We build palletizing cells for packing halls and sell them through dealers, who install and service them.
We need a robot arm with a vacuum gripper, on its own stand, that lifts cartons off a conveyor and stacks them on pallets.

1. Volume is 400 a year. This is a premium product: uptime counts for more than purchase price.
2. It carries 140 kg at the tool mount, gripper included, and up to 100 kg of cartons per pick.
3. Reach is 2850 mm from the upright turning axis to the centre of the tool mount. Carton tops lie 0.35 to 2.0 m above the floor, at 1.4 to 2.4 m from that axis.
4. It turns at 140°/s over at least 320°. It spins cartons at up to 420°/s and sets them down at any heading.
5. It tilts the load 8° either way, for sloping conveyors.
6. A pick is half a pallet layer, 600 by 1000 mm, of mixed flat-topped cartons. A single row, 300 by 1000 mm, must hold with the other half of the gripper uncovered.
7. The cell's blower gives 0.3 bar of vacuum at up to 200 m³/h through a 2-inch hose.
8. Our separate cabinet supplies 400 V three-phase servo power, 90 V for brakes, 24 V, a fieldbus, and 5 V with the motors' position signals.
9. The tool mount follows ISO 9409-1-125-6-M10, so that dealers' own tools fit.
10. The bolted feet stay within 1.1 by 1.0 m. The complete machine is craned in one lift of at most 1.8 t.
11. It returns to a taught position within 0.5 mm.
12. It works several shifts a day in cardboard dust, at 5 to 40 °C.
13. If control fails, the main arm movements must be stopped mechanically. A part spent in doing so may be replaced.
14. A dealer's fitter can exchange the drive units nearest the load on site, as one unit, with hand tools.

The designer's answer:

**What the cartons ask of the arm**

At 140°/s (2.44 rad/s) and 2.85 m, 100 kg of cartons pulls outward with 100 × 2.44² × 2.85 = 1700 N. This sizes the gripper's hold and loads the wrist. Every kilogram at the wrist costs the forearm drive 9.81 × 1.55 = 15 N m, so the outer arm must be light.

**Why the robot stands 900 mm up**

The gripper's foam lies 321 mm under the pitch axis. A carton top at 2.0 m therefore puts that axis at 2321 mm. With the robot's foot on the floor the shoulder sits at 720 mm. At 2.4 m out the wrist would then be √(2120² + 1601²) = 2657 mm from the shoulder, but the links span only 2632 mm. A welded stand lifts the shoulder to 1620 mm, and the same arm still reaches down to 0.35 m.

The links are 1075 and 1550 mm, with the forearm 150 mm above the elbow and the shoulder 280 mm ahead of the turning axis. Full reach comes with the lower arm 75° forward and the forearm 16° down.

**Keeping the forearm's drive off the elbow**

A drive at the elbow is the simpler layout. Its reducer and motor weigh about 101 kg, which adds 101 × 9.81 × 1.075 = 1065 N m to a shoulder drive already near its limit. Both drives therefore sit on the turret. A 400 mm crank and a rear link move the forearm as a parallelogram.

Levelling rods would hold the tool level without a motor, but they can't tilt it. A driven pitch axis, J4, gives 10° either way.

The two wrist motors sit behind the elbow. At the wrist they would cost 17.8 × 9.81 × 1.55 = 270 N m and bring motor cables along the forearm. The price is a longer gear train: a pipe drives J4, and a shaft inside it drives J5.

**Torque, axis by axis**

Usable torque is motor torque × ratio × 0.8, or × 0.7 in the wrist. All motors reach 4000 rpm.

| Axis | Asked | Motor and ratio | Gives | Reducer rating | Speed at 4000 rpm |
|---|---|---|---|---|---|
| J1 turn | payload inertia 140 × 2.85² = 1137 kg m², plus the arm | 30 N m, 126 | 3000 N m, peak 7840 | 3136 N m | 190°/s |
| J2 lower arm | 4030 N m (estimate) | 30 N m, 171 | 4100 N m | 4410 N m | 140°/s |
| J3 forearm | 2990 N m (estimate) | 30 N m, 171 | 4100 N m | 4410 N m | 140°/s |
| J4 pitch | see below | 8 N m, 99.7 | 550 N m, peak 1300 | 980 N m | 241°/s |
| J5 spin | 140 kg over 637 × 1100 mm: 19 kg m² | 8 N m, 54.7 | 300 N m, 16 rad/s² | 412 N m | 439°/s |

J4 is the delicate one. One row of 100 kg hangs 166 mm off centre and asks 163 N m. With cartons 400 mm high, a full-speed swing at full reach adds 1700 × 0.52 = 885 N m, and the gripper about 180. That makes 163 + 885 + 180 = 1228 of the peak's 1300 N m before starts and stops add theirs, and is far above the rated torque, so it can last only for the swing. J4's load over a whole cycle has to be worked out; if it is too much, the controller must slow tall picks.

**A forearm that thickens toward the elbow**

The tube is 128 mm across. Its wall is 26 mm near the elbow and tapers to 10 mm. At the end of the thick part the J3 peak bends it with 9690 N m / 180 cm³ = 54 MPa. A 10 mm wall throughout would see 95 MPa there, and twice that in an emergency stop of 22 kN m.

Over 35 K the 980 mm of aluminium grows about 980 × 35 × 0.00001 = 0.34 mm more than the steel shafts inside. Splined couplings take this up, and they also let the wrist unplug.

**Holding mixed cartons**

Suction cups need a pattern that suits each carton. Foam panels with many small ports don't. Each panel has 144 cells behind 1.5 mm ports. An open port passes 0.62 × 1.77 mm² × 223 m/s = 0.88 m³/h, so one bare panel takes 127 m³/h. Ports of 2 mm would take 225 and overrun the blower.

The 288 cells pull 9700 N. The cells span exactly 1000 mm, so those at both ends of a 1000 mm row may leak. One panel alone then pulls with 132 cells, 4455 N, and at an assumed friction of 0.5 holds (4455 − 981) × 0.5 = 1740 N sideways. In the working zone that row lies at most 2.57 m out and asks 100 × 2.44² × 2.57 = 1530 N. If it also spins the same way at 420°/s (7.33 rad/s), it asks 100 × (2.44² × 2.4 + 9.77² × 0.166) = 3010 N and flies off. A 200 mm carton at the end of a pick lies 0.43 m from the spin axis and asks even more: 2.44² × 2.4 + 9.77² × 0.43 = 55 N per kilogram. It covers only 18 whole cells, which pull 608 N and hold (608 / 20 − 9.81) × 0.5 = 10.3 N per kilogram in an even row of 100 kg, and (608 / 10 − 9.81) × 0.5 = 25.5 in such a half layer. Your cabinet's controller must therefore fit both speeds to the pick, whose mass and layout your stacking program must give it, down to half with that half layer and a third with that row, which lengthens the cycle: they then ask 55 / 4 = 14 and 55 / 9 = 6 N per kilogram. Starts and stops must be gentler too, as J5's peak of 1020 N m alone asks 1020 / 19 × 0.43 = 23. All axes together may speed up or slow down a carton by less than 25.5 − 14 = 11.5 m/s² in that half layer and 10.3 − 6 = 4.3 m/s² in that row. How much less has to be worked out, for weaker friction and for cartons heavier than the average. A pick of unknown mass must get the row's limits. An emergency stop keeps to none of them: J5's brake alone asks 12 × 54.7 / 19 × 0.43 = 15, so with J1's that row or that half layer, or a lighter pick at full speed, may still fly off. Can your cell's fence stop a thrown carton? If not, it must be strengthened. Both full speeds at once, with 15 m/s² for starts and stops, suit at most 608 / (2 × (55 + 15) + 9.81) = 4.06 kg a carton: 20 kg in a row, and 40 kg in a half layer.

Two panels of 305 by 1100 mm hang from one steel frame, so a damaged one can be changed alone. The gripper weighs about 40 kg.

**Stops that work without the controller**

Four urethane blocks between the turret's cheeks catch J2 and J3, and two round buffers bound the parallelogram. A 60 mm pin under the turret swings a lever against cast posts, which lets J1 pass a full turn. The J1 peak puts 7840 / 0.26 = 30 kN on the pin at 143 mm, or about 200 MPa. A full-speed crash bends the pin, and it is then replaced.

**Materials and processes at 400 a year**

| Pieces | Material | Process and what it asks |
|---|---|---|
| Base, turret, motor adapters, lower arm, crank, rear link, elbow casing | ductile iron | sand casting: draft, 3 mm of stock on most machined faces |
| Forearm, wrist body, pitch housing, side plate | aluminium A356-T6 | sand casting: washers under large screw heads |
| Spur gears | 42CrMo4, 32 HRC | hobbed last, so that no quench warps the teeth |
| Shafts, stubs, link and idler pins | 42CrMo4 or 16MnCr5 | turned, ground; J5 stub and centre shaft case-hardened for their needle bearings |
| Stand, cable well, gripper frame, manifold | S235 | cut plate, bent sheet and sawn tube, welded |
| Motor plate, tool adapter | aluminium 6061 | milled |
| Panel sheets, walls, corners | 5052, 6063, acetal | laser-cut sheet, sawn extrusion and bar |
| Gaskets | NBR | cut from sheet |

Castings suit the closed, curved housings, and patterns pay back at this volume. The stand is straight tube and plate, so welding is simpler.

**Bought parts**

Motors with brakes and absolute encoders, cycloidal reducers with their own main bearings, ground mitre gears, bearings, seals, buffers, valves, switches, hose and cable are bought.

**Cables and hose through a full turn**

Two harnesses rise through the hollow J1. Over 1.27 m, half a turn twists them by 142° a metre; the thickest cable bears 144°. One goes on through the lower arm to the elbow.

The suction hose hangs outside, because the forearm's thick part has only (76 − 28) / 2 = 24 mm free beside the pipe. It has no swivel, so J5 is limited to one turn, from −120° to 240°. The gripper's conduit coils round the flange and is a wearing part.

**Assembly and service**

1. Weld the stand; bolt on base, J1 reducer and turret.
2. Fit J2 with the lower arm, then J3 with the crank.
3. Hang the elbow casing and pin the rear link.
4. Fit pipe, shaft, gears and wrist motors, then the forearm.
5. Build and shim the wrist on a bench and plug it in with four M16 screws.
6. Lay the harnesses, fill with grease, and hang the gripper.

Gear rooms have grease nipples and plugged outlets.

**Check against the brief**

| Need | Verdict |
|---|---|
| 1 Volume, premium product | processes suit 400 a year; not costed |
| 2 140 kg, 100 kg of cartons | to be tested: by estimate the torque suffices, but J2 has only 2 % in hand, and the gripper's 40 kg leave nothing spare at the flange: its exact mass has to be worked out |
| 3 Reach and working zone | met: 2850 mm to the nearest millimetre, no slack; the zone's farthest corner is √(2120² + 949²) = 2323 mm from the shoulder, of 2570 |
| 4 Speeds, sector, heading | range and heading met: 360° at J1, one full turn at J5; full speed with tall cartons to be tested, as J4 then runs close to its peak torque; missed with more than 40 kg of cartons as a half layer or 20 kg as a single row; 100 kg is held to half of both speeds as a half layer and to a third as a single row, with gentler starts and stops: does your cycle allow that? |
| 5 Tilt 8° | met only in line with the arm: 10°; missed for a conveyor that slopes across it. Can yours run straight toward the turning axis? If not, the wrist needs a second tilt axis, and J2 a stronger drive to carry it |
| 6 Half layer or single row | pull met at rest: 608 N on an end carton of 196 N; in motion not shown for 100 kg, at half speed as a half layer or a third as a single row, until limits for starts and stops are set; grip on real cartons to be tested |
| 7 Blower | with one panel bare and 36 ports leaking at carton ends on the other, 158 m³/h of free air, or 158 / 0.7 = 226 at 0.3 bar of vacuum: do your blower's 200 count free air? If not, the ports must be smaller. The hose's pressure loss, which weakens the pull, has to be worked out |
| 8 Cabinet supplies | met: motors 400 V, brakes 90 V, valves 24 V, encoders 5 V |
| 9 Tool mount | met: six M10 on 125 mm, 80 mm pilot |
| 10 Feet, mass | met: 930 by 830 mm, about 1565 kg; the hose loop hangs outside the feet |
| 11 Return within 0.5 mm | to be tested |
| 12 Dust, heat, shifts | seals and splines provided; life to be tested, first that of the harnesses in J1, which twist by 142 of the 144° a metre they bear |
| 13 Mechanical stops | provided on J1 to J3, to be tested; J4 and J5 have none |
| 14 Exchange on site | met for the tools: once gripper, hose and tool cable are off, four M16 screws free the wrist whole; its two reducers alone weigh 25 kg, so it needs a hoist: do your fitters have one? |

The wrist joint also needs a test: an emergency stop asks an estimated 6.8 kN m of the 8.1 that keeps it shut.

The limits on speed, starts and stops are settings of your controller, and hold up the machine's release until it keeps them. The model that follows has no second tilt axis, which waits for your answer. If you need it, its drive, the height and weight that it adds at the wrist, and J2's stronger drive have to be worked out first.

design.py (build123d, millimetres) builds the pieces and their assembly, and ends with product, the parts list, where each made piece names the folder of its shop programs. Its other words: bodies: what moves as one, the first standing still; joins: how the copies of a body hold; joints: a tree, each at 0 in the pose drawn; stops: copies that meet at the end of a range; loops: pins that close a linkage; couples: gears, screws, belts and cables; followers: pushed along until they touch; cables: drawn only; order: each copy with the way it comes from, and how far; show: about six seconds of the product at work; stands: false if it is held, hung or bolted down; mounted: what a wall, door or bench holds; pushed: stays until it is moved on; carries: the load of its use; yearly: how many are made in a year; spec: the ratings, loads, sizes and flows of such a product; drives: what moves each axis; tools: tool points with their payload; harnesses: wires and cables with their ends, holds and runs, cut to length. Part 1 of 7:

FILE: design.py
"""Five-axis palletizing robot, 140 kg at 2850 mm, with a two-panel vacuum gripper, on a welded stand."""

import math
from functools import cache
from typing import NamedTuple

from build123d import *


# ---------------------------------------------------------------- axes
STAND_H = 900
BASE_H = 240
TABLE_Z = 350  # underside of the turret above the foot of the base
SHOULDER_X, SHOULDER_Z = -280, 370  # J2 and J3 on the turret
ARM_L = 1075
LEAN = 18  # the lower arm leans forward
TAIL_L = 400  # the casing's tail, and the crank
RISE = 150  # the forearm's axis above the elbow
FOREARM_L = 1550
FLANGE_DROP = 170  # tool flange under J4
J1_RANGE, J2_RANGE, J3_RANGE, J5_RANGE = (-180, 180), (-55, 100), (-102, 10), (-360, 360)  # J2 from upright, J3 from level
J4_TILT = 10  # J4 keeps the flange level, and tilts it so far each way
FOLD_RANGE = (-60, 59)  # J2 + J3, within which the parallelogram's links stand clear
OVERRUN = 1.5  # from the end of a range to its buffer

# ---------------------------------------------------------------- shop practice
DRAFT = 1.5
STOCK = 3  # on cast faces that are machined
LEAD_IN = 0.8  # chamfer at the mouth of a seat
LIGHT_PRESS, PRESS, HARD_PRESS = 0.012, 0.04, 0.08  # interference on the diameter: of ball bearings and keyed gears, of pins, of large seats
PILOT_PLAY, MILLED_PLAY = 0.1, 0.16  # on pilots that are too wide for the boring head: the motors', and larger ones
SLIP = 0.04  # clearance on the diameter, taken off the shaft
SLOT_RUN, SLOT_PLAY = 2, 0.02  # of two locators the second stands in a slot, so much longer and wider than its dowel, that points at the first
EDGE_BREAK = 0.3  # on cut edges that a hand meets; small pieces are tumbled
SQUEEZED = 0.85  # what the screws leave of a rubber gasket's thickness
PITCH = {3: 0.5, 4: 0.7, 5: 0.8, 6: 1, 8: 1.25, 10: 1.5, 12: 1.75, 16: 2, 20: 2.5}
CLEAR = {3: 3.4, 4: 4.5, 5: 5.5, 6: 6.6, 8: 9, 10: 11, 12: 13.5, 16: 17.5, 20: 22}
CAP_HEAD = {3: (5.5, 2.5), 4: (7, 3), 5: (8.5, 4), 6: (10, 5), 8: (13, 6), 10: (16, 8), 12: (18, 10), 16: (24, 14), 20: (30, 17)}  # ISO 4762: head, key
KEY = {15: (5, 5, 3), 17: (5, 5, 3), 20: (6, 6, 3.5), 24: (8, 7, 4), 28: (8, 5, 2.5), 35: (10, 8, 5), 40: (12, 8, 5)}  # DIN 6885 by shaft: width, height, depth in the shaft
WASHER = {10: (10.5, 20, 2), 16: (17, 28, 2.5)}  # ISO 7089 and 7092, 300 HV: under large heads that bear on cast aluminium
JOINT_DOWEL = (8, 20)  # clocks the forearm, the wrist and the gripper
SMALL_PLUG, LARGE_PLUG = 10, 16  # sealed set screws in the grease outlets
FIXTURE_D = 6.6  # holes by which castings and large plates are held for milling and hung for painting
X, Y, Z = Vector(1, 0, 0), Vector(0, 1, 0), Vector(0, 0, 1)
UP = (Align.CENTER, Align.CENTER, Align.MIN)
DOWN = (Align.CENTER, Align.CENTER, Align.MAX)


def facing(way, x=0, y=0, z=0, across=None):
    """A place whose z points along way."""
    return Location(Plane((x, y, z), x_dir=across or (Y if abs(way.X) > 0.9 else X), z_dir=way))


def polar(r, angle):
    return r * math.cos(math.radians(angle)), r * math.sin(math.radians(angle))


def circle_of(place, d, angles, start=0):
    """Places on a bolt circle; angles is a list, or a count of even steps."""
    angles = [start + 360 * k / angles for k in range(angles)] if isinstance(angles, int) else angles
    return [place * Pos(*polar(d / 2, a)) for a in angles]


def grid_of(place, xs, ys):
    return [place * Pos(x, y) for x in xs for y in ys]


def both(*sizes):
    return [side * size for size in sizes for side in (-1, 1)]


def raised(places, by):
    return [place * Pos(0, 0, by) for place in places]


class Holes(NamedTuple):
    """Like holes, each going in against the z of its place. kind: drilled, blind, pointed, tapped, tapped through, reamed, dowel (reamed blind), slot (for a dowel, along x), groove, or seat (bored, with a lead-in)."""
    kind: str
    places: list
    d: float
    depth: float
    sunk: float = 0  # diameter of a countersink


def tap_drill(d):
    return round(d - PITCH[d] + 0.01, 1)


def grease_way(mouth, plug, length, well, depth):
    """An outlet: a long hole, tapped for its plug, that meets a well behind a reducer."""
    return Holes("tapped", [mouth], plug, plug + 4), Holes("pointed", [mouth], tap_drill(plug), length), Holes("pointed", [well], 10, depth)


# ---------------------------------------------------------------- stand
STAND_TOP = (860, 760, 31.75)
STAND_FOOT = (270, 25.4)
STAND_LEG, STAND_RAIL = (152.4, 6.35), (101.6, 4.76)  # square tube: side, wall
LEG_X, LEG_Y = 330, 280
LEG_L = STAND_H - STAND_TOP[2] - STAND_FOOT[1]
LOW_RAIL_Z = 260
# The harnesses' loop hangs in a closed well in the stand, which is the robot's pedestal and is shipped with it
WELL_X, WELL_W, WELL_FLOOR_Z, WELL_FLOOR_T = (-36, 219), 310, 33, 6.35  # front and rear, inside
WELL_SHEET, WELL_BEND_R, WELL_FLANGE = 2.28, 3, 24
WELL_H = STAND_H - STAND_TOP[2] - WELL_FLOOR_Z
CLIP_PLATE, CLIP_PLATE_X, WELL_CLIP = (110, 130, 6.35), -16, (40, 112)  # holds both harnesses at the foot of the J1 axis
COUPLER_AT, COUPLER_H = (370, 315), 108  # under the hose mast, so that the hose wraps half a turn each way
ANCHOR_HOLES = Holes("drilled", grid_of(Pos(0, 0, STAND_FOOT[1]), both(105), both(105)), CLEAR[20], STAND_FOOT[1])

# ---------------------------------------------------------------- base
BASE_FOOT = (690, 500, 40)
BASE_BODY = (540, 450, 175)
BASE_WALL = 22
BASE_NECK_R, BASE_DECK = 182, 38
BASE_REAR, BASE_REAR_W = 400, 350  # the connector housing
BASE_WINDOW = (286, 36, 146)  # width, sill, lintel
BASE_BOLTS = grid_of(Pos(0, 0, BASE_FOOT[2]), both(240, 300), both(215))
CABLE_TUBE_D, CABLE_TUBE_STOCK, CABLE_TUBE_WALL = 100, 101.6, 6.35
CABLE_TUBE_SEAT, CABLE_TUBE_L = 30, 250
BUSH_BORE, BUSH_SEAT, BUSH_FLANGE_T = 78, (90, 15), 3  # the harnesses bear on a plastic bush at each end of the tube
BASE_RIB_YS, BASE_RIB_T = (-70, 0, 70), 18


# ---------------------------------------------------------------- cycloidal reducers: z runs from the output face toward the input
class Reducer(NamedTuple):
    ratio: float
    outside: float
    pilot: float
    bore: float  # of the case, for the main bearings
    carrier: float
    hollow: float
    length: float
    case: tuple
    flange: tuple
    spigot: float
    bearing: float  # width of a main bearing
    face_seal: float = 0  # diameter of the O-ring in the output face


RV320 = Reducer(35.61, 440, 383, 364, 340, 152, 125, (8, 125), (70, TABLE_Z - BASE_H), 180, 24, 323)  # J1, hollow; its carrier stands on the base
RV450 = Reducer(171, 374, 328, 308, 280, 58, 140, (12, 128), (85, 120), 100, 26, 263)  # J2 and J3
RV100 = Reducer(53, 250, 212, 202, 186, 54, 64, (6, 67), (38, 62), 90, 12, 103)  # J4, hollow
RV42 = Reducer(41, 160, 132, 124, 112, 42, 68, (4, 70), (20, 38), 50, 12)  # J5
SPIGOT_H = 4
PILOT_CORD, PILOT_GROOVE = 2, (2.7, 1.5)  # the O-ring round a case's pilot
# An input that carries a gear runs in ball bearings, which stand on shoulders in its reducer's carrier; that of J1 has one 6830 there and one in the turret
J4_INPUT_BEARING, J4_INPUT_ZS = (45, 58, 7), (0, 53)  # 6809
J5_INPUT_BEARING, J5_INPUT_ZS, J5_INPUT_CLIP = (25, 47, 12), (8, 50), (47, 1.75, 49.5, 1.85)  # 6005; DIN 472 with its groove

# ---------------------------------------------------------------- J1
J1_CARRIER_PCD, J1_CARRIER_ANGLES = 280, [a + b for a in (0, 120, 240) for b in (-20, 0, 20)]
J1_CASE_PCD = 412
J1_CASE_ANGLES = [11.25 * k for k in (8, 9, 10, 15, 16, 17, 22, 23, 24, 25, 26, 28, 29, 30, 31, 32)]
J1_SLEEVE = (106, 156, 132)  # input sleeve: bore, outside, top
J1_SLEEVE_PCD = 131
J1_MODULE, J1_WHEEL_Z, J1_PINION_Z, J1_FACE = 3, 117, 33, 28
J1_MOTOR_ANGLE = 48
J1_MOTOR_XY = polar(J1_MODULE * (J1_WHEEL_Z + J1_PINION_Z) / 2, J1_MOTOR_ANGLE)
J1_BEARING, J1_BEARING_Z = (150, 190, 20), 54
J1_SEAL, J1_SEAL_Z = (CABLE_TUBE_D, 120, 12), 93
# A pin under the turret swings a lever on the base against one of two cast posts, which stops J1 at 181.5 degrees each way. A urethane sleeve on the pin cushions the touch.
# The pin bears the drive's peak at 200 MPa. A crash at full speed, reach and load, 7.6 kJ with the rotor, bends it by 27 degrees at 16 kN m, still on the lever; it is then replaced
STOP_PIN_D, STOP_PIN_R, STOP_PIN_SEAT = 60, 260, 90
STOP_SLEEVE = (40, 50, 50)
LEVER_X, LEVER_Z, LEVER_SWING = 362, 180, 28
LEVER_L, LEVER_W, LEVER_T, LEVER_EYE_R = 164, 32, 50.8, 38
LEVER_BOSS_D, LEVER_PLAY = 50, 0.5
LEVER_WASHER = (22, 72, 6)  # ISO 7094
POST_D, POST_AT = 72, 76  # along the lever
LIFTING_EYE = (20, 30, 40, 14, 72, 40, 71)  # DIN 580 M20: thread and its length, collar and its height, ring outside and inside, height
# ---------------------------------------------------------------- turret
TABLE_R, TABLE_EDGE_H, TABLE_H = 234, 76, 106
GEAR_ROOM_D = 368
PAD_W, PAD_H = 200, 120  # seat of the J1 motor
CHEEK_R, CHEEK_IN, CHEEK_OUT = 215, 75, 150
CHEEK_SEAT_L = 40
# The robot is craned on its stand, 1.6 t, with the lower arm 20 degrees back: two M20 eyes on the cheeks then carry 620 kg each, and two on the base the rest
EYE_PAD_R, EYE_PAD_W, EYE_PAD_Y = 225, 56, 114
BRIDGE_FOOT, BRIDGE_POCKET = (-306, -220), (-288, 117, 18, 50)  # front and rear; x, z, radius and depth of the pocket in each side
CHEEK_WEB_Y, CHEEK_WINDOW = 110, (-48, 185, 40)  # the harnesses pass the windows
TABLE_SCREW_Z, TABLE_LEDGE_Y, PAD_LEDGE_Y = 76, 188, 228
BRACKET, BRACKET_L, BRACKET_AT = (76.2, 50.8, 6.35), 100, (-28, 126)  # the angle that holds both harnesses over the cable tube: section, length, x and z of its corner
MAST, MAST_L, MAST_AT = (50.8, 50.8, 6.35), 350, (236, 14)  # the angle that carries the hose up the turret

# ---------------------------------------------------------------- J2 and J3
HUB_Y, HUB_R = CHEEK_OUT - RV450.flange[0], 170  # the output faces, and the hubs of arm and crank between them
RV_CASE_PCD, RV_CASE_SCREWS = 352, 24
RV_CARRIER_PCD, RV_CARRIER_ANGLES = 228, [a + b for a in (90, 210, 330) for b in range(-32, 33, 16)]
RV_PASSAGE_PCD, RV_PASSAGE_D = 190, 30  # grease passes the carrier beside its three cranks
ADAPTER_SCREW_Z, ADAPTER_MOTOR_Z = 145, 168  # from the output face
# A bridge between the cheeks carries a urethane block for each end of J2 and J3. At half its height a block has taken 2 kJ with 90 kN;
# an axis at full speed and load brings about as much, with its weight and the 80 % of its rotor's energy that the reducer passes on
BLOCK, BLOCK_R, BLOCK_YS = (100, 60, 90), 228, (-29, 37.5)
BLOCK_SCREW_X, BLOCK_PLATE_T = 30, 8
BRIDGE_ANGLES = (248, 291)  # of the blocks' middles round the shoulder, from the rear upward
BLOCK_SEAT = BLOCK[0] / 2 + 3
BUFFER_D, BUFFER_H, BUFFER_STUD = 50, 30, 16  # these bound the parallelogram
BUFFER_SEAT = BUFFER_D / 2 + 1


# ---------------------------------------------------------------- servo motors; the shaft points to +z from the flange
class Motor(NamedTuple):
    square: float
    length: float
    flange: float
    pilot: float
    pcd: float
    screw: int
    shaft: float
    shaft_l: float
    cap: float
    stack: tuple  # the stator's bore, outside and length


LARGE = Motor(174, 245, 20, 114.3, 200, 12, 35, 79, 55, (96, 150, 140))  # 30 N m, from 15.3 kPa in its air gap
SMALL = Motor(130, 140, 14, 110, 145, 8, 24, 58, 52, (60, 94, 73))  # 8 N m
AIR_GAP = 0.8
MOTOR_PILOT_H, MOTOR_SHOULDER = 4, 6
O_RING_CORD, O_RING_GROOVE = 3, (4, 2.4)

# ---------------------------------------------------------------- lower arm: z runs from the shoulder to the elbow, x to the rear
ARM_HALF, ARM_WALL, ARM_EDGE, ARM_PARTING = 94, 16, 20, -25
ARM_TOP_R = 84
ARM_OUTLINE = [(0, 0, HUB_R), (403, 305, -300), (1062, 720, -1000), (0, ARM_L, ARM_TOP_R), (-1088, 900, -1000), (468, 470, 600), (-178, 148, -60)]
ARM_NEAR_STEP, ARM_FAR_STEP = (228, 268), (310, 400)  # where the arm widens above the turret's cheek, and above the crank
ARM_HUB_BACK = 5
FORK_HALF, FORK_FACE = 54, 99
FORK_FLOOR = (-125, -265)  # under the elbow, at the front and at the rear
ARM_WINDOWS, ARM_WINDOW = (470, 600, 730), (84, 56)
ARM_ENTRIES, ARM_ENTRY_D = [(-1, 10, 370), (1, -15, 735)], 56  # side, x and z of the holes for the harness
ELBOW_BEARING, ELBOW_SEAL = (55, 100, 22.75, 21, 18), (65, 100, 10)  # 30211
ELBOW_SHOULDER, ELBOW_SEAT, ELBOW_COLLAR = 71, 68, (74, 3)
ELBOW_SHIM = (80, 99.7, 0.5)  # DIN 988, picked at assembly to set the preload
CAP_D, CAP_T, CAP_PCD = 150, 8, 126

# ---------------------------------------------------------------- crank and rear link
CRANK_Y, CRANK_PARTING = (15, 60), 24
CRANK_OUTLINE = [(0, 0, HUB_R), (290, -257, -200), (TAIL_L, 0, 56), (295, 241, -200)]
CRANK_JOG = (228, 298)
EYE_HALF, EYE_R = 33, 56
EYE_BEARING, EYE_SEAL, EYE_CLIP = (35, 72, 18.25, 17, 15), (45, 72, 8), (72, 2.5, 75, 2.65)  # 30207; DIN 472 with its groove
LINK_HALF, LINK_GAP, LINK_BOSS = 57, 39, 36  # at the forks
LINK_BODY_HALF, LINK_WEB = 29, 20
LINK_TAPER = (100, 190)  # from the fork's width to the body's, measured from the pins
LINK_KNEES, LINK_DEPTH = [(158, 235), (126, 860)], 102  # the middle line at both ends of the straight
PIN_END = 45

# ---------------------------------------------------------------- elbow casing: the origin is the elbow
CASING_FRONT, CASING_REAR = -55, 132
CASING_HUB_HALF, TAIL_HALF = 50, 46
FLANGE_R, FLANGE_T, FLANGE_PCD, FLANGE_SCREWS = 100, 20, 178, 16
FLANGE_SHIFTS = {2: 8, 5: -8}  # two screws underneath stand so many degrees nearer the middle, in the metal between the reliefs for the fork
FLANGE_ANGLES = [360 * (k + 0.5) / FLANGE_SCREWS + FLANGE_SHIFTS.get(k, 0) for k in range(FLANGE_SCREWS)]
FLANGE_SPIGOT = (120, 5)
GEARBOX_HALF, GEARBOX_Z, GEARBOX_FRONT, GEARBOX_FLANGE, BULGE_R = 138, (86, 232), 40, 30, 58
BEARING_WALL = (47, 77)
MOTOR_PLATE_T = 19
ELBOW_MODULE, J4_TEETH, J5_TEETH, GEAR_FACE = 2, (24, 46), (30, 40), 16  # pinion and wheel
WRIST_MOTOR_ANGLES = (174, 6)  # J4 on the near side, J5 on the far side
WRIST_MOTOR_PCD = ELBOW_MODULE * sum(J4_TEETH)
J4_GEAR_X, J5_GEAR_X = 93, 113
SHAFT_D, SHAFT_STOCK = 15, 15.875  # drives J5
PIPE_D, PIPE_STOCK, PIPE_WALL = 28, 28.575, 5.5  # drives J4
PIPE_BEARING, PIPE_SEAL, SHAFT_BEARING, SHAFT_NEEDLE = (28, 52, 12), (28, 52, 7), (15, 32, 9), (15, 21, 12)  # 60/28, 6002, HK1512
PIPE_BEARING_X = 71
PIPE_CLIP, STEADY_BUSH = (28, 1.5, 26.6, 1.6), (15, 19, 25)  # DIN 471 with its groove; ISO 2795
STEADY_DEPTH, STEADY_BEARING_X, STEADY_PLATE_T = 180, 1454, 12  # the bushes from the pipe's ends, its second bearing from J4
STEADY_CLIP = (52, 2, 55, 2.15)  # DIN 472 with its groove
SPLINE_MODULE, SPLINE_ANGLE, SHAFT_TEETH, PIPE_TEETH = 0.6, 25, 23, 44  # involute splines, by which the wrist plugs into shaft and pipe
CASING_BOSS, CASING_SIDE_X = (66, -104, 210, 28), 115  # on the near side: x, y, z and diameter; the plug and the screw on the gear box's flange
DECK_PAD, DECK_Z = (-30, 122, 44), 250  # on top of the casing: front, rear, half width
DECK_PLATE = (-54, 112, -48, 160, 6.35)

# ---------------------------------------------------------------- forearm
# A356, solution-treated and aged to T6 like all the aluminium castings. The wall thickens toward the elbow: the drive's peak bends it with 55 MPa at most, an emergency stop of 22 kN m with 110
TUBE_R, TUBE_WALL = 64, 10
TUBE_ROOT_WALL, TUBE_TAPER_END = 26, 790
WRIST_JOINT = 515  # the wrist unit's face, from J4
TUBE_L = FOREARM_L + CASING_FRONT - WRIST_JOINT
TUBE_CONE = (76, 130)
TUBE_NOSE_BORE, TUBE_NOSE_L = 56, 55
WRIST_SPIGOT = (70, 5)
WRIST_BOLT, WRIST_BOLT_D = (40, 30), 16
WRIST_DOWEL_Z = -50
PADS, PAD_D, PAD_Z = [(-240, 30), (-410, 46), (-600, 30), (-930, 30)], 30, 67  # pairs of bosses; the wide pair runs down the sides as ribs

# ---------------------------------------------------------------- wrist: the origin is where J4 and J5 cross
WRIST_ROWS = [(129, 50, 48, 5), (137, 58, 56, 5), (160, 62, 60, 5), (220, 62, 61, 5), (280, 62, 62, 5), (340, 63, 62, 4.5), (400, 64, 63, 3.2), (455, 64, 64, 2.2), (490, 64, 64, 2), (525, 64, 64, 2)]  # x, half width, half height, fullness
HUMP = [(205, 58), (305, 102), (382, 102), (482, 58)]
HUMP_HALF, HUMP_ANGLE = 42, 24
HUMP_SOCKETS, SOCKET_HOLE = (-26, 8), 16.5
HUMP_COVER = (76, 2.28, 4, 72)  # width, thickness, bend radius, length of a slope
SCALLOP, SCALLOP_R = (402, 490), 13.5  # the cast flutes in which the wrist bolts lie: their full depth from x to x
SCALLOP_TIPS = (228, 342)  # where they run out, on the near side and on the far side
WASHER_POCKET = [(25.5, 3), (27.5, 8), (31.5, 12.5), (37, 14.5), (70, 14.5)]  # milled at the flutes' ends: y and half height of the washer's face
WASHER_POCKET_L = 6.35
HEAD_R, HEAD_Y = 100, (146, 180)
TRAIN_HALF, TRAIN_X = 58, (-62, 314)  # the gear train's housing on the far side
NECK_R = 34  # the fillet by which that housing leaves the wrist, behind the J4 reducer
TRAIN_FLOOR, TRAIN_RIM, TRAIN_ROOM_D, TRAIN_WAIST = 162, 206, 94, 60
J4_PLANE, J5_PLANE = 166, 186
WRIST_MODULE, WRIST_TEETH = 2, 42
STEP = WRIST_MODULE * WRIST_TEETH  # from gear to gear
MITRE_MODULE, MITRE_TEETH, MITRE_FACE, MITRE_BACK, MITRE_FRONT = 2.5, 22, 9, 45, 23
MITRE_BORE, MITRE_SHIM = 17, 0.5  # DIN 988 shims, picked at assembly, set each mitre gear's distance from its apex
MITRE_SHOULDER = MITRE_BACK + MITRE_SHIM
STUB_BEARING, STUB_CLIP = (15, 28, 7), (28, 1.2, 29.4, 1.3)  # 6902; DIN 472 with its groove
STUB_CLIP_LUG, STUB_NECK_D = 4.8, 17.5  # closed into its bore, the clip leaves 18.4 free between its lugs
CROSS_BEARING, CROSS_CLIP, CROSS_YS = (30, 62, 16), (62, 2, 65, 2.15), (60, 140)  # 6206
CROSS_LEDGE = 6  # of metal between the inner bearings and the cored room
IDLER_BEARING, CENTRE_NEEDLE = (20, 42, 12), (20, 26, 16)  # 6004, HK2016
CENTRE_STOP, CENTRE_WASHER = 0, (6.4, 18, 1.6)  # the near face of the centre shaft's ball bearing; ISO 7093
SNOUT_CLIP, SNOUT_CLIP_LUG = (32, 1.2, 33.7, 1.3), 5.4  # DIN 472 with its groove
IDLER_FOOT, IDLER_HEAD, IDLER_CORD = (24, 10.5), 16, 1.5  # the idlers' pin stands in the body and, with an O-ring, in the cover
RING_LEAD_L, RING_LEAD_ANGLE = 2, 20  # the cone that leads that O-ring into the cover, ISO 3601-2
TRAIN_GASKET_T, TRAIN_COVER_T = 1, 6.35
NOSE_X = 131  # the drive shaft's front bearing
QUILL_D, QUILL_FRONT, QUILL_SEAT, QUILL_COLLAR = 60, 3 * STEP + MITRE_SHOULDER, 65, 8
J4_CASE_PCD, J4_CASE_ANGLES = 232, [a for a in range(15, 360, 30) if a not in (75, 105)]
J4_CARRIER_PCD, J4_CARRIER_ANGLES = 162, both(63, 90, 117, 168)
J4_SLEEVE_D = 40
DRUM_R, DRUM_FACE, DRUM_MOUTH = 100, -82, 124
TOOL_T = 20
BARREL_R, BARREL_Z = 81, TOOL_T - FLANGE_DROP + RV42.flange[1]
J5_CASE_PCD, J5_CASE_SCREWS, J5_CARRIER_PCD, J5_CARRIER_SCREWS = 147, 16, 98, 12
TOOL_D, TOOL_PCD, TOOL_PILOT, TOOL_PILOT_H = 160, 125, 80, 8  # ISO 9409-1-125-6-M10: a tool centres on the rim or in the pilot
TOOL_RIM_H, TOOL_BACK_D = 10, 148  # the step behind the rim, by which the flange is held for drilling
COVER_D, COVER_T, COVER_RIM, COVER_PCD, GASKET_D, GASKET_T, SIDE_PLATE_T = 160, 10, 7, 142, 180, 3, 12

# ---------------------------------------------------------------- gripper: the origin is the tool flange
TOOL_ADAPTER_T, TOOL_SPIGOT_H = 20, 5
HUB_SCREW, HUB_DOWEL = (60, 130), (65, 108)  # the screws are driven from above, so that the gripper comes off whole: J5 brings each pair to the open side
FRAME_TUBE = (31.75, 2)
HUB_BAR_WALL, LONG_BAR_WALL = 3.2, 1.2  # the inner bars carry the load, the outer ones only tie the frame
FRAME_W, FRAME_Y, FRAME_XS = 624, 300, both(100, 292)
FRAME_TOP = -9.5
FRAME_Z = FRAME_TOP - FRAME_TUBE[0] / 2
HUB_PLATE, HUB_WINDOW = (2 * FRAME_XS[1] - FRAME_TUBE[0], 316, 12.7), (144, 264, 70)
HUB_HORN = (7, 196)  # the plate runs out along the bars, so that its welds end where these bend little: width and y of a tip
PANEL_W, PANEL_L, PANEL_X, PANEL_TOP = 305, 1100, 166, -80
PANEL_SHEET, PANEL_WALL, FOAM_T = 4.76, (12, 50), 10
PANEL_GASKET_T = 1
PANEL_ROOM = PANEL_WALL[1] + 2 * SQUEEZED * PANEL_GASKET_T
CORNER = 16
STUD_X, HANGER_TUBE = 113, (14.287, 2.5)
PORT_GRID, PORT_D, FOAM_CELL = (6, 24, 42), 1.5, (34, 34, 6)
VALVE_Y, VALVE_PORT = -355, 30
PORT_GASKET, VALVE_PCD = (62, 1), 68  # under the valves: side, thickness
MANIFOLD, MANIFOLD_Y, MANIFOLD_Z = (440, 63.5, 50.8, 1.5), 238, 17
MANIFOLD_CAP_T = 3.04
DUCT_D, DUCT_WALL, DUCT_FLANGE, DUCT_SCREWS = 50.8, 1.5, (62, 92, 4.76), (20, 39)  # the screws stand clear of the manifold
INLET_X, INLET_L, INLET_BORE, INLET_BEAD = -188, 40, 43, (53, 6)  # it lies level, so that it passes under the wrist with its hose at any turn of J5
IO_BOX, IO_BOX_AT = (44, 80, 40), (FRAME_XS[1], -185)
SWITCH_Y = -200
HOSE_D = 55
CUFF_D, CUFF_L, BAND_W = 58, 36, 12  # the hose's ends and their clamps

# ---------------------------------------------------------------- connector plate: x across, y up, z out of the base
CONNECTOR_PLATE = (336, 124, 6.35)
TRAY, TRAY_Y = (250, 225), -44
POWER_SOCKETS, POWER_HOUSING, POWER_CUTOUT, POWER_SCREWS = [(-85, -20), (85, -20)], (93, 43, 29), (86, 35), (51.5, 16)  # size 16B
SMALL_NUT, LARGE_NUT = (16, 19, 3), (25, 30, 3.5)  # lock nuts of the round sockets, pitch 1.5: thread, flats, height
SIGNAL_SOCKET, BUS_SOCKET, AIR_INLET, EARTH_STUD, BATTERY_BOX = (0, 28), (-42, 32), (-80, 32), (-118, 32), (84, 32)
GROMMET_HOLE = 10  # for the battery's leads
BOARD, BOARD_HOLES, BOARD_FROM_PLATE, STANDOFF_H = (60, 124, 1.6), (25, 57), 60, 8
ARM_BUNDLE, UPPER_BUNDLE, TURRET_BUNDLE, TOOL_CABLE, CONDUIT_D = 28, 23, 25, 7.5, 23
POWER_BUNDLE, SCREEN_CLAMP_AT = 22, (-108, 96)  # bare clamps bond the motor cables' screens to the tray

# ---------------------------------------------------------------- the frames of the links
BASE = Pos(0, 0, STAND_H)
TURRET = BASE * Pos(0, 0, TABLE_Z)
SHOULDER = TURRET * Pos(SHOULDER_X, 0, SHOULDER_Z)
ARM = SHOULDER * Rot(0, -LEAN, 0)
LINK = SHOULDER * Pos(TAIL_L, 0, 0) * Rot(0, -LEAN, 0)
ELBOW = Pos((ARM * Pos(0, 0, ARM_L)).position)
TUBE = ELBOW * Pos(CASING_FRONT, 0, RISE)
WRIST = ELBOW * Pos(-FOREARM_L, 0, RISE)
TOOL = WRIST * Pos(0, 0, -FLANGE_DROP)


# ================================================================ features that many pieces share
def side_plane(y):
    """The side view at y: x and z as in the piece, the normal toward the near side."""
    return Plane.XZ.offset(-y)


def belt(*wheels):
    """An outline wrapped anticlockwise round circles (x, y, r); a negative r is a hollow bend."""
    spans = []
    for (x0, y0, r0), (x1, y1, r1) in zip(wheels, wheels[1:] + wheels[:1]):
        way = math.degrees(math.atan2(y1 - y0, x1 - x0) - math.acos((r0 - r1) / math.hypot(x1 - x0, y1 - y0)))
        spans.append((Vector(x0, y0) + polar(r0, way), Vector(x1, y1) + polar(r1, way)))
    with BuildSketch() as outline:
        with BuildLine():
            for (start, end), (following, _) in zip(spans, spans[1:] + spans[:1]):
                TangentArc(end, following, tangent=Line(start, end) % 1)
        make_face()
    return outline.sketch


def rounded(corners, r):
    with BuildSketch() as outline:
        Polygon(*corners, align=None)
        fillet(outline.vertices(), r)
    return outline.sketch


def oblong(x0, x1, y0, y1, r):
    return rounded([(x0, y0), (x1, y0), (x1, y1), (x0, y1)], r)


def prism(plane, outline, height):
    with BuildPart() as block:
        with BuildSketch(plane):
            add(outline)
        extrude(amount=height)
    return block.part


def drafted(plane, outline, height, edge=0, angle=DRAFT):
    """A block that narrows away from its plane, with its far edge rounded."""
    way = plane.z_dir * math.copysign(1, height)
    with BuildPart() as block:
        add(prism(plane, outline, height))
        draft(block.faces().filter_by(lambda f: abs(f.normal_at().dot(way)) < 0.5), Plane(plane.origin, z_dir=way), angle)
        if edge:
            fillet(block.faces().sort_by(Axis(plane.origin, way))[-1].edges(), edge)
    return block.part


def slab(plane, outline, back, front, edge=0):
    """A block with draft both ways from its parting plane."""
    with BuildPart() as block:
        add(drafted(plane, outline, -back, edge))
        add(drafted(plane, outline, front, edge))
    return block.part


def drafted_between(plane, low, high):
    """All that lies between two levels, which close in by a degree to each side of the parting."""
    fall = 300 * math.tan(math.radians(1))
    return prism(plane.offset(-300), rounded([(-300, low + fall), (0, low), (300, low + fall), (300, high - fall), (0, high), (-300, high - fall)], 1), 600)


def revolved(profile, place=Location(), r=0):
    """A body of revolution about the z of its place, from (radius, z) corners; r rounds those off the axis."""
    with BuildPart() as body:
        with BuildSketch(Plane.XZ) as half:
            Polygon(*profile, align=None)
            if r:
                fillet(half.vertices().filter_by(lambda v: v.X > 0), r)
        revolve(axis=Axis.Z)
    return body.part.moved(place)


def stepped(outside, inside=(), edge=0.5):
    """The (radius, z) corners of a turned piece, from steps (diameter, from, to) in rising z; outer corners are chamfered."""
    corners = [(d / 2, z) for d, *ends in outside for z in ends]
    corners += [(d / 2, z) for d, *ends in inside or [(0, outside[0][1], outside[-1][2])] for z in ends][::-1]
    profile = []
    for before, here, after in zip(corners[-1:] + corners[:-1], corners, corners[1:] + corners[:1]):
        come, go = Vector(here) - before, Vector(after) - here
        if edge and here[0] and come.cross(go).Z > 0 and min(come.length, go.length) > 2 * edge:
            profile += [tuple(Vector(here) + way.normalized() * edge)[:2] for way in (-come, go)]
        else:
            profile.append(here)
    return profile


def in_steps(start, *steps):
    """Steps (diameter, from, to) that follow each other, from their diameters and ends."""
    ends = [start] + [end for _, end in steps]
    return [(d, low, high) for (d, high), low in zip(steps, ends)]


def dowel_slot(d):
    with BuildSketch() as outline:
        SlotCenterToCenter(SLOT_RUN, d + SLOT_PLAY)
    return outline.sketch


def drill(*sets):
    """Cuts sets of holes in the piece that is being built."""
    for kind, places, d, depth, sunk in sets:
        mouth = LEAD_IN if kind == "seat" else max(sunk - d, 0) / 2
        profile = [(0, 0), (d / 2 + mouth, 0), *[(d / 2, -mouth)] * bool(mouth), (d / 2, -depth)]
        if kind == "tapped":
            profile += [(tap_drill(d) / 2, -depth), (tap_drill(d) / 2, -depth - 3 * PITCH[d])]
        profile.append((0, profile[-1][1] - (0.3 * d if kind in ("pointed", "dowel") else 0)))
        cutter = prism(Plane.XY, dowel_slot(d), -depth) if kind == "slot" else revolved(profile)
        with Locations(*places):
            add(cutter, mode=Mode.SUBTRACT)


def blend(piece, r):
    """Fillets the seams that the last feature made with the rest."""
    fillet(piece.edges(Select.NEW), r)


# ================================================================ base
BASE_TOP = Pos(0, 0, BASE_H)
CONNECTOR_FACE = facing(X, BASE_REAR, 0, (BASE_WINDOW[1] + BASE_WINDOW[2]) / 2)
BASE_SEATS = [Holes("seat", [BASE_TOP], RV320.spigot + MILLED_PLAY, 6), Holes("seat", raised([BASE_TOP], -6), CABLE_TUBE_D, CABLE_TUBE_SEAT + BUSH_FLANGE_T - 6)]
BASE_THROAT = Holes("drilled", raised([BASE_TOP], -CABLE_TUBE_SEAT), BUSH_SEAT[0] + 2, 12)
LEVER_PIVOT = Pos(LEVER_X, 0, LEVER_Z)
LEVER_SCREW_HOLE = Holes("tapped", raised([LEVER_PIVOT], LEVER_T + LEVER_PLAY), 20, 35)
STOP_POSTS = [Pos((LEVER_PIVOT * Rot(0, 0, side * LEVER_SWING) * Pos(-POST_AT, -side * (LEVER_W + POST_D) / 2)).position) for side in (-1, 1)]
BASE_EYE_HOLES = Holes("tapped", raised(STOP_POSTS, BASE_H - LEVER_Z), LIFTING_EYE[0], LIFTING_EYE[1] + 5)
BASE_BOSSES = [(place, d) for holes, d in ((LEVER_SCREW_HOLE, LEVER_BOSS_D - LEVER_PLAY), (BASE_EYE_HOLES, POST_D)) for place in holes.places]  # milled round: top, diameter
BASE_DRAIN = grease_way(Rot(0, 0, -60) * facing(X, BASE_NECK_R + 5, 0, BASE_H - 20), LARGE_PLUG, BASE_NECK_R - 65, Rot(0, 0, -60) * Pos(74, 0, BASE_H - 6), 14)
BASE_CARRIER_HOLES = Holes("tapped", circle_of(BASE_TOP, J1_CARRIER_PCD, J1_CARRIER_ANGLES), 16, 28)
BASE_FLOOR_HOLES = Holes("drilled", BASE_BOLTS, CLEAR[20], BASE_FOOT[2])
BASE_SPOT_FACES = Holes("blind", BASE_BOLTS, 42, 2)
BASE_FIXTURE = Holes("drilled", grid_of(Pos(0, 0, BASE_FOOT[2]), both(195), both(228)) + grid_of(Pos(0, 0, BASE_FOOT[2]), [-315], both(120)), FIXTURE_D, BASE_FOOT[2])
BASE_FIXTURE_SINKS = Holes("pointed", [p * facing(-Z, z=-BASE_FOOT[2]) for p in BASE_FIXTURE.places], 20, 7)
BASE_PLATE_HOLES = Holes("tapped", grid_of(CONNECTOR_FACE, both(156), both(42)), 6, 15)


def base_plan(inset):
    x, y = BASE_BODY[0] / 2 - inset, BASE_BODY[1] / 2 - inset
    cut, rear, half = 125 - 0.6 * inset, BASE_REAR + 60, BASE_REAR_W / 2 - inset
    return rounded([(-x, cut - y), (cut - x, -y), (x - cut, -y), (x - cut + y - half, -half), (rear, -half), (rear, half), (x - cut + y - half, half), (x - cut, y), (cut - x, y), (-x, y - cut)], 30)


@cache
def base_skin():
    length, width, high = BASE_FOOT
    floor = Plane.XY.offset(-STOCK)
    gusset = rounded([(12 - length / 2, 0), (0, 0), (0, BASE_BODY[2] - 18), (8 - BASE_BODY[0] / 2, BASE_BODY[2] - 18), (12 - length / 2, high + 6)], 4)
    with BuildPart() as skin:
        add(drafted(floor, base_plan(0), BASE_BODY[2] + STOCK, 16))
        add(revolved([(0, 100), (BASE_NECK_R + 20, 100), (BASE_NECK_R, BASE_H + STOCK), (0, BASE_H + STOCK)]))
        blend(skin, 8)
        add(drafted(floor, oblong(*both(length / 2, width / 2), 40), high + STOCK, 5))
        for top, d in BASE_BOSSES:
            foot = BASE_BODY[2] - 5 - top.position.Z
            add(revolved([(0, foot), (d / 2 + STOCK + 4, foot), (d / 2 + STOCK, STOCK), (0, STOCK)], top))
        for y in BASE_RIB_YS:
            add(drafted(floor, oblong(8 - length / 2, 10 - BASE_BODY[0] / 2, y - BASE_RIB_T / 2 - 2, y + BASE_RIB_T / 2 + 2, 6), BASE_BODY[2]) & prism(side_plane(width / 2), gusset, width))
        split(bisect_by=Plane(CONNECTOR_FACE), keep=Keep.BOTTOM)
    return skin.part


@cache
def base_room():
    width, sill, lintel = BASE_WINDOW
    floor = Plane.XY.offset(-STOCK)
    with BuildPart() as room:
        add(drafted(floor, base_plan(BASE_WALL), BASE_BODY[2] - BASE_WALL + STOCK, 12))
        add(drafted(floor, oblong(-400, BASE_REAR - BASE_WALL, *both(400), 10), 300), mode=Mode.INTERSECT)
        add(revolved([(0, 100), (150, 100), (110, BASE_H - BASE_DECK), (45, BASE_H - BASE_DECK), (43, BASE_H + 30), (0, BASE_H + 30)], r=6))
        add(prism(Plane.YZ.offset(BASE_REAR - 50), oblong(*both(width / 2), sill, lintel, 12), 80))
    return room.part


def make_base():
    with BuildPart() as base:
        add(base_skin())
        add(base_room(), mode=Mode.SUBTRACT)
        Box(1000, 800, BASE_H, align=UP, mode=Mode.INTERSECT)
        for top, d in BASE_BOSSES:
            floor = LEVER_Z - top.position.Z
            add(revolved([(0, 0), (d / 2, 0), (d / 2, floor), (d / 2 + 12, floor), (d / 2 + 12, 10), (0, 10)], top), mode=Mode.SUBTRACT)
        drill(*BASE_SEATS, BASE_THROAT, BASE_CARRIER_HOLES, BASE_FLOOR_HOLES, BASE_SPOT_FACES, BASE_FIXTURE, BASE_FIXTURE_SINKS, BASE_PLATE_HOLES, LEVER_SCREW_HOLE, BASE_EYE_HOLES, *BASE_DRAIN)
    return base.part


# ================================================================ turret
OUTPUT_FACES = [facing(Y * side, SHOULDER_X, side * HUB_Y, SHOULDER_Z) for side in (-1, 1)]  # J2, J3
CHEEK_FACES = raised(OUTPUT_FACES, RV450.flange[0])
J1_MOTOR_FACE = Pos(*J1_MOTOR_XY, PAD_H)
UNDERSIDE = facing(-Z)
TURRET_PILOT = Holes("seat", [UNDERSIDE], RV320.pilot + MILLED_PLAY, 21)  # it breaks clean through the cast floor of the pinion's room
TURRET_BEARING_SEAT = Holes("seat", raised([UNDERSIDE], -J1_BEARING_Z), J1_BEARING[1] + SLIP / 2, J1_BEARING[2])  # H7: the thin outer ring slides, and keeps its play
TURRET_TOP_FACE = Holes("blind", [Pos(0, 0, TABLE_H + 5)], 132, 5)
TURRET_SEAL_SEAT = Holes("seat", [Pos(0, 0, TABLE_H)], J1_SEAL[1], TABLE_H - J1_SEAL_Z)
TURRET_PINION_SEAT = Holes("seat", [J1_MOTOR_FACE], LARGE.pilot + PILOT_PLAY, 2 * MOTOR_PILOT_H)
TURRET_MOTOR_HOLES = Holes("tapped", circle_of(J1_MOTOR_FACE, LARGE.pcd, 4, 45), 12, 24)
TABLE_HOLES = Holes("drilled", circle_of(Pos(0, 0, TABLE_SCREW_Z), J1_CASE_PCD, J1_CASE_ANGLES), CLEAR[12], TABLE_SCREW_Z)
TABLE_SPOT_FACES = Holes("blind", raised(TABLE_HOLES.places, 30), 22, 30)
CHEEK_SEATS = Holes("seat", CHEEK_FACES, RV450.pilot + MILLED_PLAY, CHEEK_SEAT_L)
CHEEK_HOLES = Holes("tapped", [p for face in CHEEK_FACES for p in circle_of(face, RV_CASE_PCD, RV_CASE_SCREWS)], 12, 24)
TURRET_GREASE_HOLE = Holes("tapped through", [Pos(160, 0, 86)], 6, 86 - J1_BEARING_Z)  # over the centre gear; the outlet is in the base, under the reducer
TABLE_FIXTURE = Holes("drilled", circle_of(UNDERSIDE, 432, [56, 126, 234, 347]), CLEAR[8], TABLE_EDGE_H + 6)
TURRET_GREASE_FACE = Holes("blind", raised(TURRET_GREASE_HOLE.places, 5), 14, 5)
STOP_PIN_HOLE = Holes("seat", [UNDERSIDE * Pos(-STOP_PIN_R, 0)], STOP_PIN_D, STOP_PIN_SEAT)
CHEEK_EYE_HOLES = BASE_EYE_HOLES._replace(places=grid_of(Pos(SHOULDER_X, 0, SHOULDER_Z + EYE_PAD_R), [0], both(EYE_PAD_Y)))
BRACKET_PLACE = facing(Y, BRACKET_AT[0], 0, BRACKET_AT[1], -X)
MAST_PLACE = facing(Z, MAST_AT[0], J1_MOTOR_XY[1] + PAD_W / 2, MAST_AT[1], Y)
BRACKET_HOLES = Holes("drilled", [facing(Y, 60, BRACKET[2], z) for z in both(26)], CLEAR[8], BRACKET[2])
MAST_HOLES = Holes("drilled", [facing(X, MAST[2], 30, z) for z in (16, 76)], CLEAR[10], MAST[2])
TURRET_BRACKET_HOLES = Holes("tapped", [BRACKET_PLACE * p for p in raised(BRACKET_HOLES.places, -BRACKET[2])], 8, 16)
TURRET_MAST_HOLES = Holes("tapped", [MAST_PLACE * p for p in raised(MAST_HOLES.places, -MAST[2])], 10, 22)
BRIDGE_FACES = [Pos(SHOULDER_X, 0, SHOULDER_Z) * Rot(0, -angle, 0) * facing(Z * side, BLOCK_R, 0, -side * BLOCK[2] / 2) for side, angle in zip((-1, 1), BRIDGE_ANGLES)]
BLOCK_PLACES, BLOCK_SCREW_PLACES = [Pos(0, y, 0) * face for y in BLOCK_YS for face in BRIDGE_FACES], grid_of(Pos(), both(BLOCK_SCREW_X), [0])
BRIDGE_HOLES = Holes("tapped", [block * screw for block in BLOCK_PLACES for screw in BLOCK_SCREW_PLACES], 8, 14)


def stop_lugs(back, forward):
    """The outlines of two lugs on a hub, which meet the bridge's blocks when it has turned a little past these angles."""
    lugs = []
    for side, angle in zip((-1, 1), (BRIDGE_ANGLES[0] - forward - OVERRUN, BRIDGE_ANGLES[1] - back + OVERRUN)):
        corners = [(x, BLOCK[2] / 2 + y) for x, y in ((70, 0), (BLOCK_R + BLOCK_SEAT, 0), (BLOCK_R + BLOCK_SEAT - 6, 25), (70, 100))]
        lugs.append(Rot(0, 0, angle) * rounded([(x, side * y) for x, y in corners][::side], 6))
    return lugs


def bridge_pockets():
    x, z, r, depth = BRIDGE_POCKET
    return [revolved([(0, -depth), (r - 3, -depth), (r, 4), (0, 4)], facing(Y * side, x, side * CHEEK_IN, z), r=3) for side in (-1, 1)]


@cache
def turret_skin():
    cheek = belt((SHOULDER_X, SHOULDER_Z, CHEEK_R + 2), (-330, 40, -110), (-130, 52, 30), (40, 52, 30), (600, 420, -630))
    pocket = belt((-130, 145, 20), (-5, 145, 20), (-38, 250, 16), (SHOULDER_X, SHOULDER_Z, -CHEEK_R - 34))
    (front, front_top), (rear, rear_top) = ([(at.position.X, at.position.Z) for at in grid_of(face, (BLOCK_SEAT, -BLOCK_SEAT), [0])] for face in BRIDGE_FACES)
    bridge = rounded([*[(x, -STOCK - 2) for x in BRIDGE_FOOT], rear, rear_top, front_top, front], 2)  # its foot holds the stop pin
    eye_pad = Pos(SHOULDER_X, SHOULDER_Z) * oblong(*both(EYE_PAD_W / 2), CHEEK_R - 20, EYE_PAD_R + STOCK + 1, 4)
    x, y = J1_MOTOR_XY
    with BuildPart() as skin:
        add(revolved([(0, -STOCK - 10), (TABLE_R, -STOCK - 10), (TABLE_R, TABLE_EDGE_H), (85, TABLE_H - 4), (76, TABLE_H + 15), (0, TABLE_H + 15)], r=6))
        add(drafted_between(Plane.YZ, -STOCK - 3, TABLE_H + STOCK + 1), mode=Mode.INTERSECT)
        add(drafted(side_plane(y - PAD_W / 2), oblong(x - PAD_W / 2 - 30, x + PAD_W / 2 + 4, -5.5, PAD_H + 6, 14), -PAD_W, 10, angle=1))
        add(drafted(side_plane(y + PAD_W / 2), oblong(x - PAD_W / 2 - 10, x - 60, 22, 76, 14), 45, 6, angle=3), mode=Mode.SUBTRACT)
        add(slab(side_plane(0), oblong(BRACKET_AT[0] - BRACKET[0] - 10, -72, TABLE_EDGE_H, BRACKET_AT[1] + 10, 4), 45, 45).split(Plane.XY.offset(BRACKET_AT[1]), Keep.BOTTOM))
        add(prism(side_plane(CHEEK_IN), bridge, 2 * CHEEK_IN))
        add(bridge_pockets(), mode=Mode.SUBTRACT)
        for side, face in zip((-1, 1), CHEEK_FACES):
            add(drafted(side_plane(side * CHEEK_IN), cheek, -side * (CHEEK_OUT - CHEEK_IN - 4), 10))
            add(revolved([(0, -20), (CHEEK_R - 12, -20), (CHEEK_R - 14, STOCK), (0, STOCK)], face))
            add(drafted(side_plane(side * CHEEK_IN), eye_pad, -side * (CHEEK_OUT - CHEEK_IN - 12), angle=1))
            add(drafted(side_plane(side * CHEEK_OUT), pocket, side * (CHEEK_OUT - CHEEK_WEB_Y), 8, angle=4), mode=Mode.SUBTRACT)
            with Locations(facing(Y * side, CHEEK_WINDOW[0], side * CHEEK_IN, CHEEK_WINDOW[1])):
                Cone(CHEEK_WINDOW[2], CHEEK_WINDOW[2] + 6, CHEEK_OUT - CHEEK_IN, align=UP, mode=Mode.SUBTRACT)
    return skin.part

@cache
def turret_room():
    """The cored rooms of centre gear, pinion and stop pin, and the eyes for the shoulder reducers."""
    r, seat, neck, eye = GEAR_ROOM_D / 2, J1_BEARING[1] / 2 - 6, CABLE_TUBE_D / 2 + 4, RV450.pilot / 2
    back, relief = CHEEK_IN - CHEEK_OUT - 5, -CHEEK_SEAT_L
    with BuildPart() as room:
        add(revolved([(0, -40), (r + 2, -40), (r, J1_BEARING_Z), (seat, J1_BEARING_Z), (seat - 1, J1_SEAL_Z - 7), (neck + 1, J1_SEAL_Z - 7), (neck, TABLE_H + 30), (0, TABLE_H + 30)], r=4))
        add(revolved([(0, 17.5), (LARGE.pilot / 2 - 2.5, 17.5), (LARGE.pilot / 2 - 2, PAD_H + 20), (0, PAD_H + 20)], Pos(*J1_MOTOR_XY), r=3))
        add(revolved([(0, -40), (STOP_PIN_D / 2 - 4, -40), (STOP_PIN_D / 2 - 5, STOP_PIN_SEAT - 4), (0, STOP_PIN_SEAT - 4)], Pos(-STOP_PIN_R, 0), r=3))
        for face in CHEEK_FACES:
            add(revolved([(0, back), (eye + 4, back), (eye + 2, relief), (eye - STOCK, relief + 5), (eye - STOCK, 10), (0, 10)], face))
    return room.part


def make_turret():
    with BuildPart() as turret:
        add(turret_skin())
        add(turret_room(), mode=Mode.SUBTRACT)
        split(bisect_by=Plane.XY)
        split(bisect_by=Plane.XY.offset(SHOULDER_Z + EYE_PAD_R), keep=Keep.BOTTOM)
        with Locations(*CHEEK_FACES):
            Cylinder(CHEEK_R, 10, align=UP, mode=Mode.SUBTRACT)
        with Locations(J1_MOTOR_FACE):
            Box(PAD_W + 10, PAD_W + 10, 10, align=UP, mode=Mode.SUBTRACT)
        with Locations((J1_MOTOR_XY[0], PAD_LEDGE_Y, PAD_H)):
            Box(300, 50, 10, align=(Align.CENTER, Align.MIN, Align.MIN), mode=Mode.SUBTRACT)
        with Locations((0, -TABLE_LEDGE_Y, TABLE_SCREW_Z)):
            Box(300, 40, 10, align=(Align.CENTER, Align.MAX, Align.MIN), mode=Mode.SUBTRACT)
        drill(TURRET_PILOT, TURRET_BEARING_SEAT, TURRET_TOP_FACE, TURRET_SEAL_SEAT, TURRET_PINION_SEAT, TURRET_MOTOR_HOLES, TABLE_HOLES, TABLE_SPOT_FACES, CHEEK_SEATS, CHEEK_HOLES,
              TABLE_FIXTURE, TURRET_GREASE_FACE, TURRET_GREASE_HOLE, STOP_PIN_HOLE, BRIDGE_HOLES, CHEEK_EYE_HOLES, TURRET_BRACKET_HOLES, TURRET_MAST_HOLES)
    return turret.part


# ================================================================ lower arm
ARM_HUB = facing(-Y, 0, -HUB_Y, 0)
FORK_FACES = [facing(Y * side, 0, side * FORK_FACE, ARM_L) for side in (-1, 1)]
ARM_HUB_SEAT = Holes("seat", [ARM_HUB], RV450.spigot, SPIGOT_H + 1)
ARM_HUB_HOLES = Holes("tapped", circle_of(ARM_HUB, RV_CARRIER_PCD, RV_CARRIER_ANGLES), 16, 32)
FORK_SEATS = Holes("seat", FORK_FACES, ELBOW_BEARING[1] - HARD_PRESS, FORK_FACE - FORK_HALF)
ARM_ENTRY_FACES = [facing(Y * side, x, side * ARM_HALF, z, Z) for side, x, z in ARM_ENTRIES]
ARM_ENTRY_HOLES = Holes("tapped through", [p for face in ARM_ENTRY_FACES for p in grid_of(face, both(42), [0])], 6, ARM_WALL)
ARM_HOSE_HOLE = Holes("tapped", [facing(Y, -35, ARM_HALF, 905, X)], 6, 14)
ARM_VENT = Holes("drilled", [facing(-X, -90, ARM_PARTING, 890)], 25, ARM_WALL + 4)  # at the top of the cored room
ARM_FIXTURE = Holes("drilled", [facing(Y * side, x, y, z) for x, z, back in ((-90, 290, ARM_HUB_BACK), (65, 290, ARM_HUB_BACK), (35, 930, ARM_HALF)) for side, y in ((-1, -ARM_HALF), (1, back))], FIXTURE_D, 50)
FORK_HOLES = Holes("tapped", [p for face in FORK_FACES for p in circle_of(face, CAP_PCD, 6)], 8, 16)
ARM_DRAIN = grease_way(facing(-Z, 0, 30 - HUB_Y, -HUB_R), SMALL_PLUG, HUB_R - RV_PASSAGE_PCD / 2, ARM_HUB * Pos(0, -RV_PASSAGE_PCD / 2), 34)
# Two buffers bound the parallelogram: the crank's eye meets one on a pad behind the arm, the casing's tail one on the floor of the fork
FOLD_PAD = Rot(0, FOLD_RANGE[0] - OVERRUN, 0) * Pos(TAIL_L, ARM_PARTING, EYE_R + BUFFER_H)
FORK_SLOPE = [Vector(x, 0, ARM_L + z) for x, z in zip((-50, 60), FORK_FLOOR)]
ARM_BUFFER_HOLES = [Holes("tapped", [FOLD_PAD * Rot(180 + DRAFT, 0, 0) * Pos(0, ARM_PARTING)], 10, BUFFER_STUD + 1),
                    Holes("tapped through", [facing((FORK_SLOPE[1] - FORK_SLOPE[0]).cross(Y).normalized(), *(FORK_SLOPE[0] + 3 * FORK_SLOPE[1]) / 4, Y)], 10, ARM_WALL + 2)]
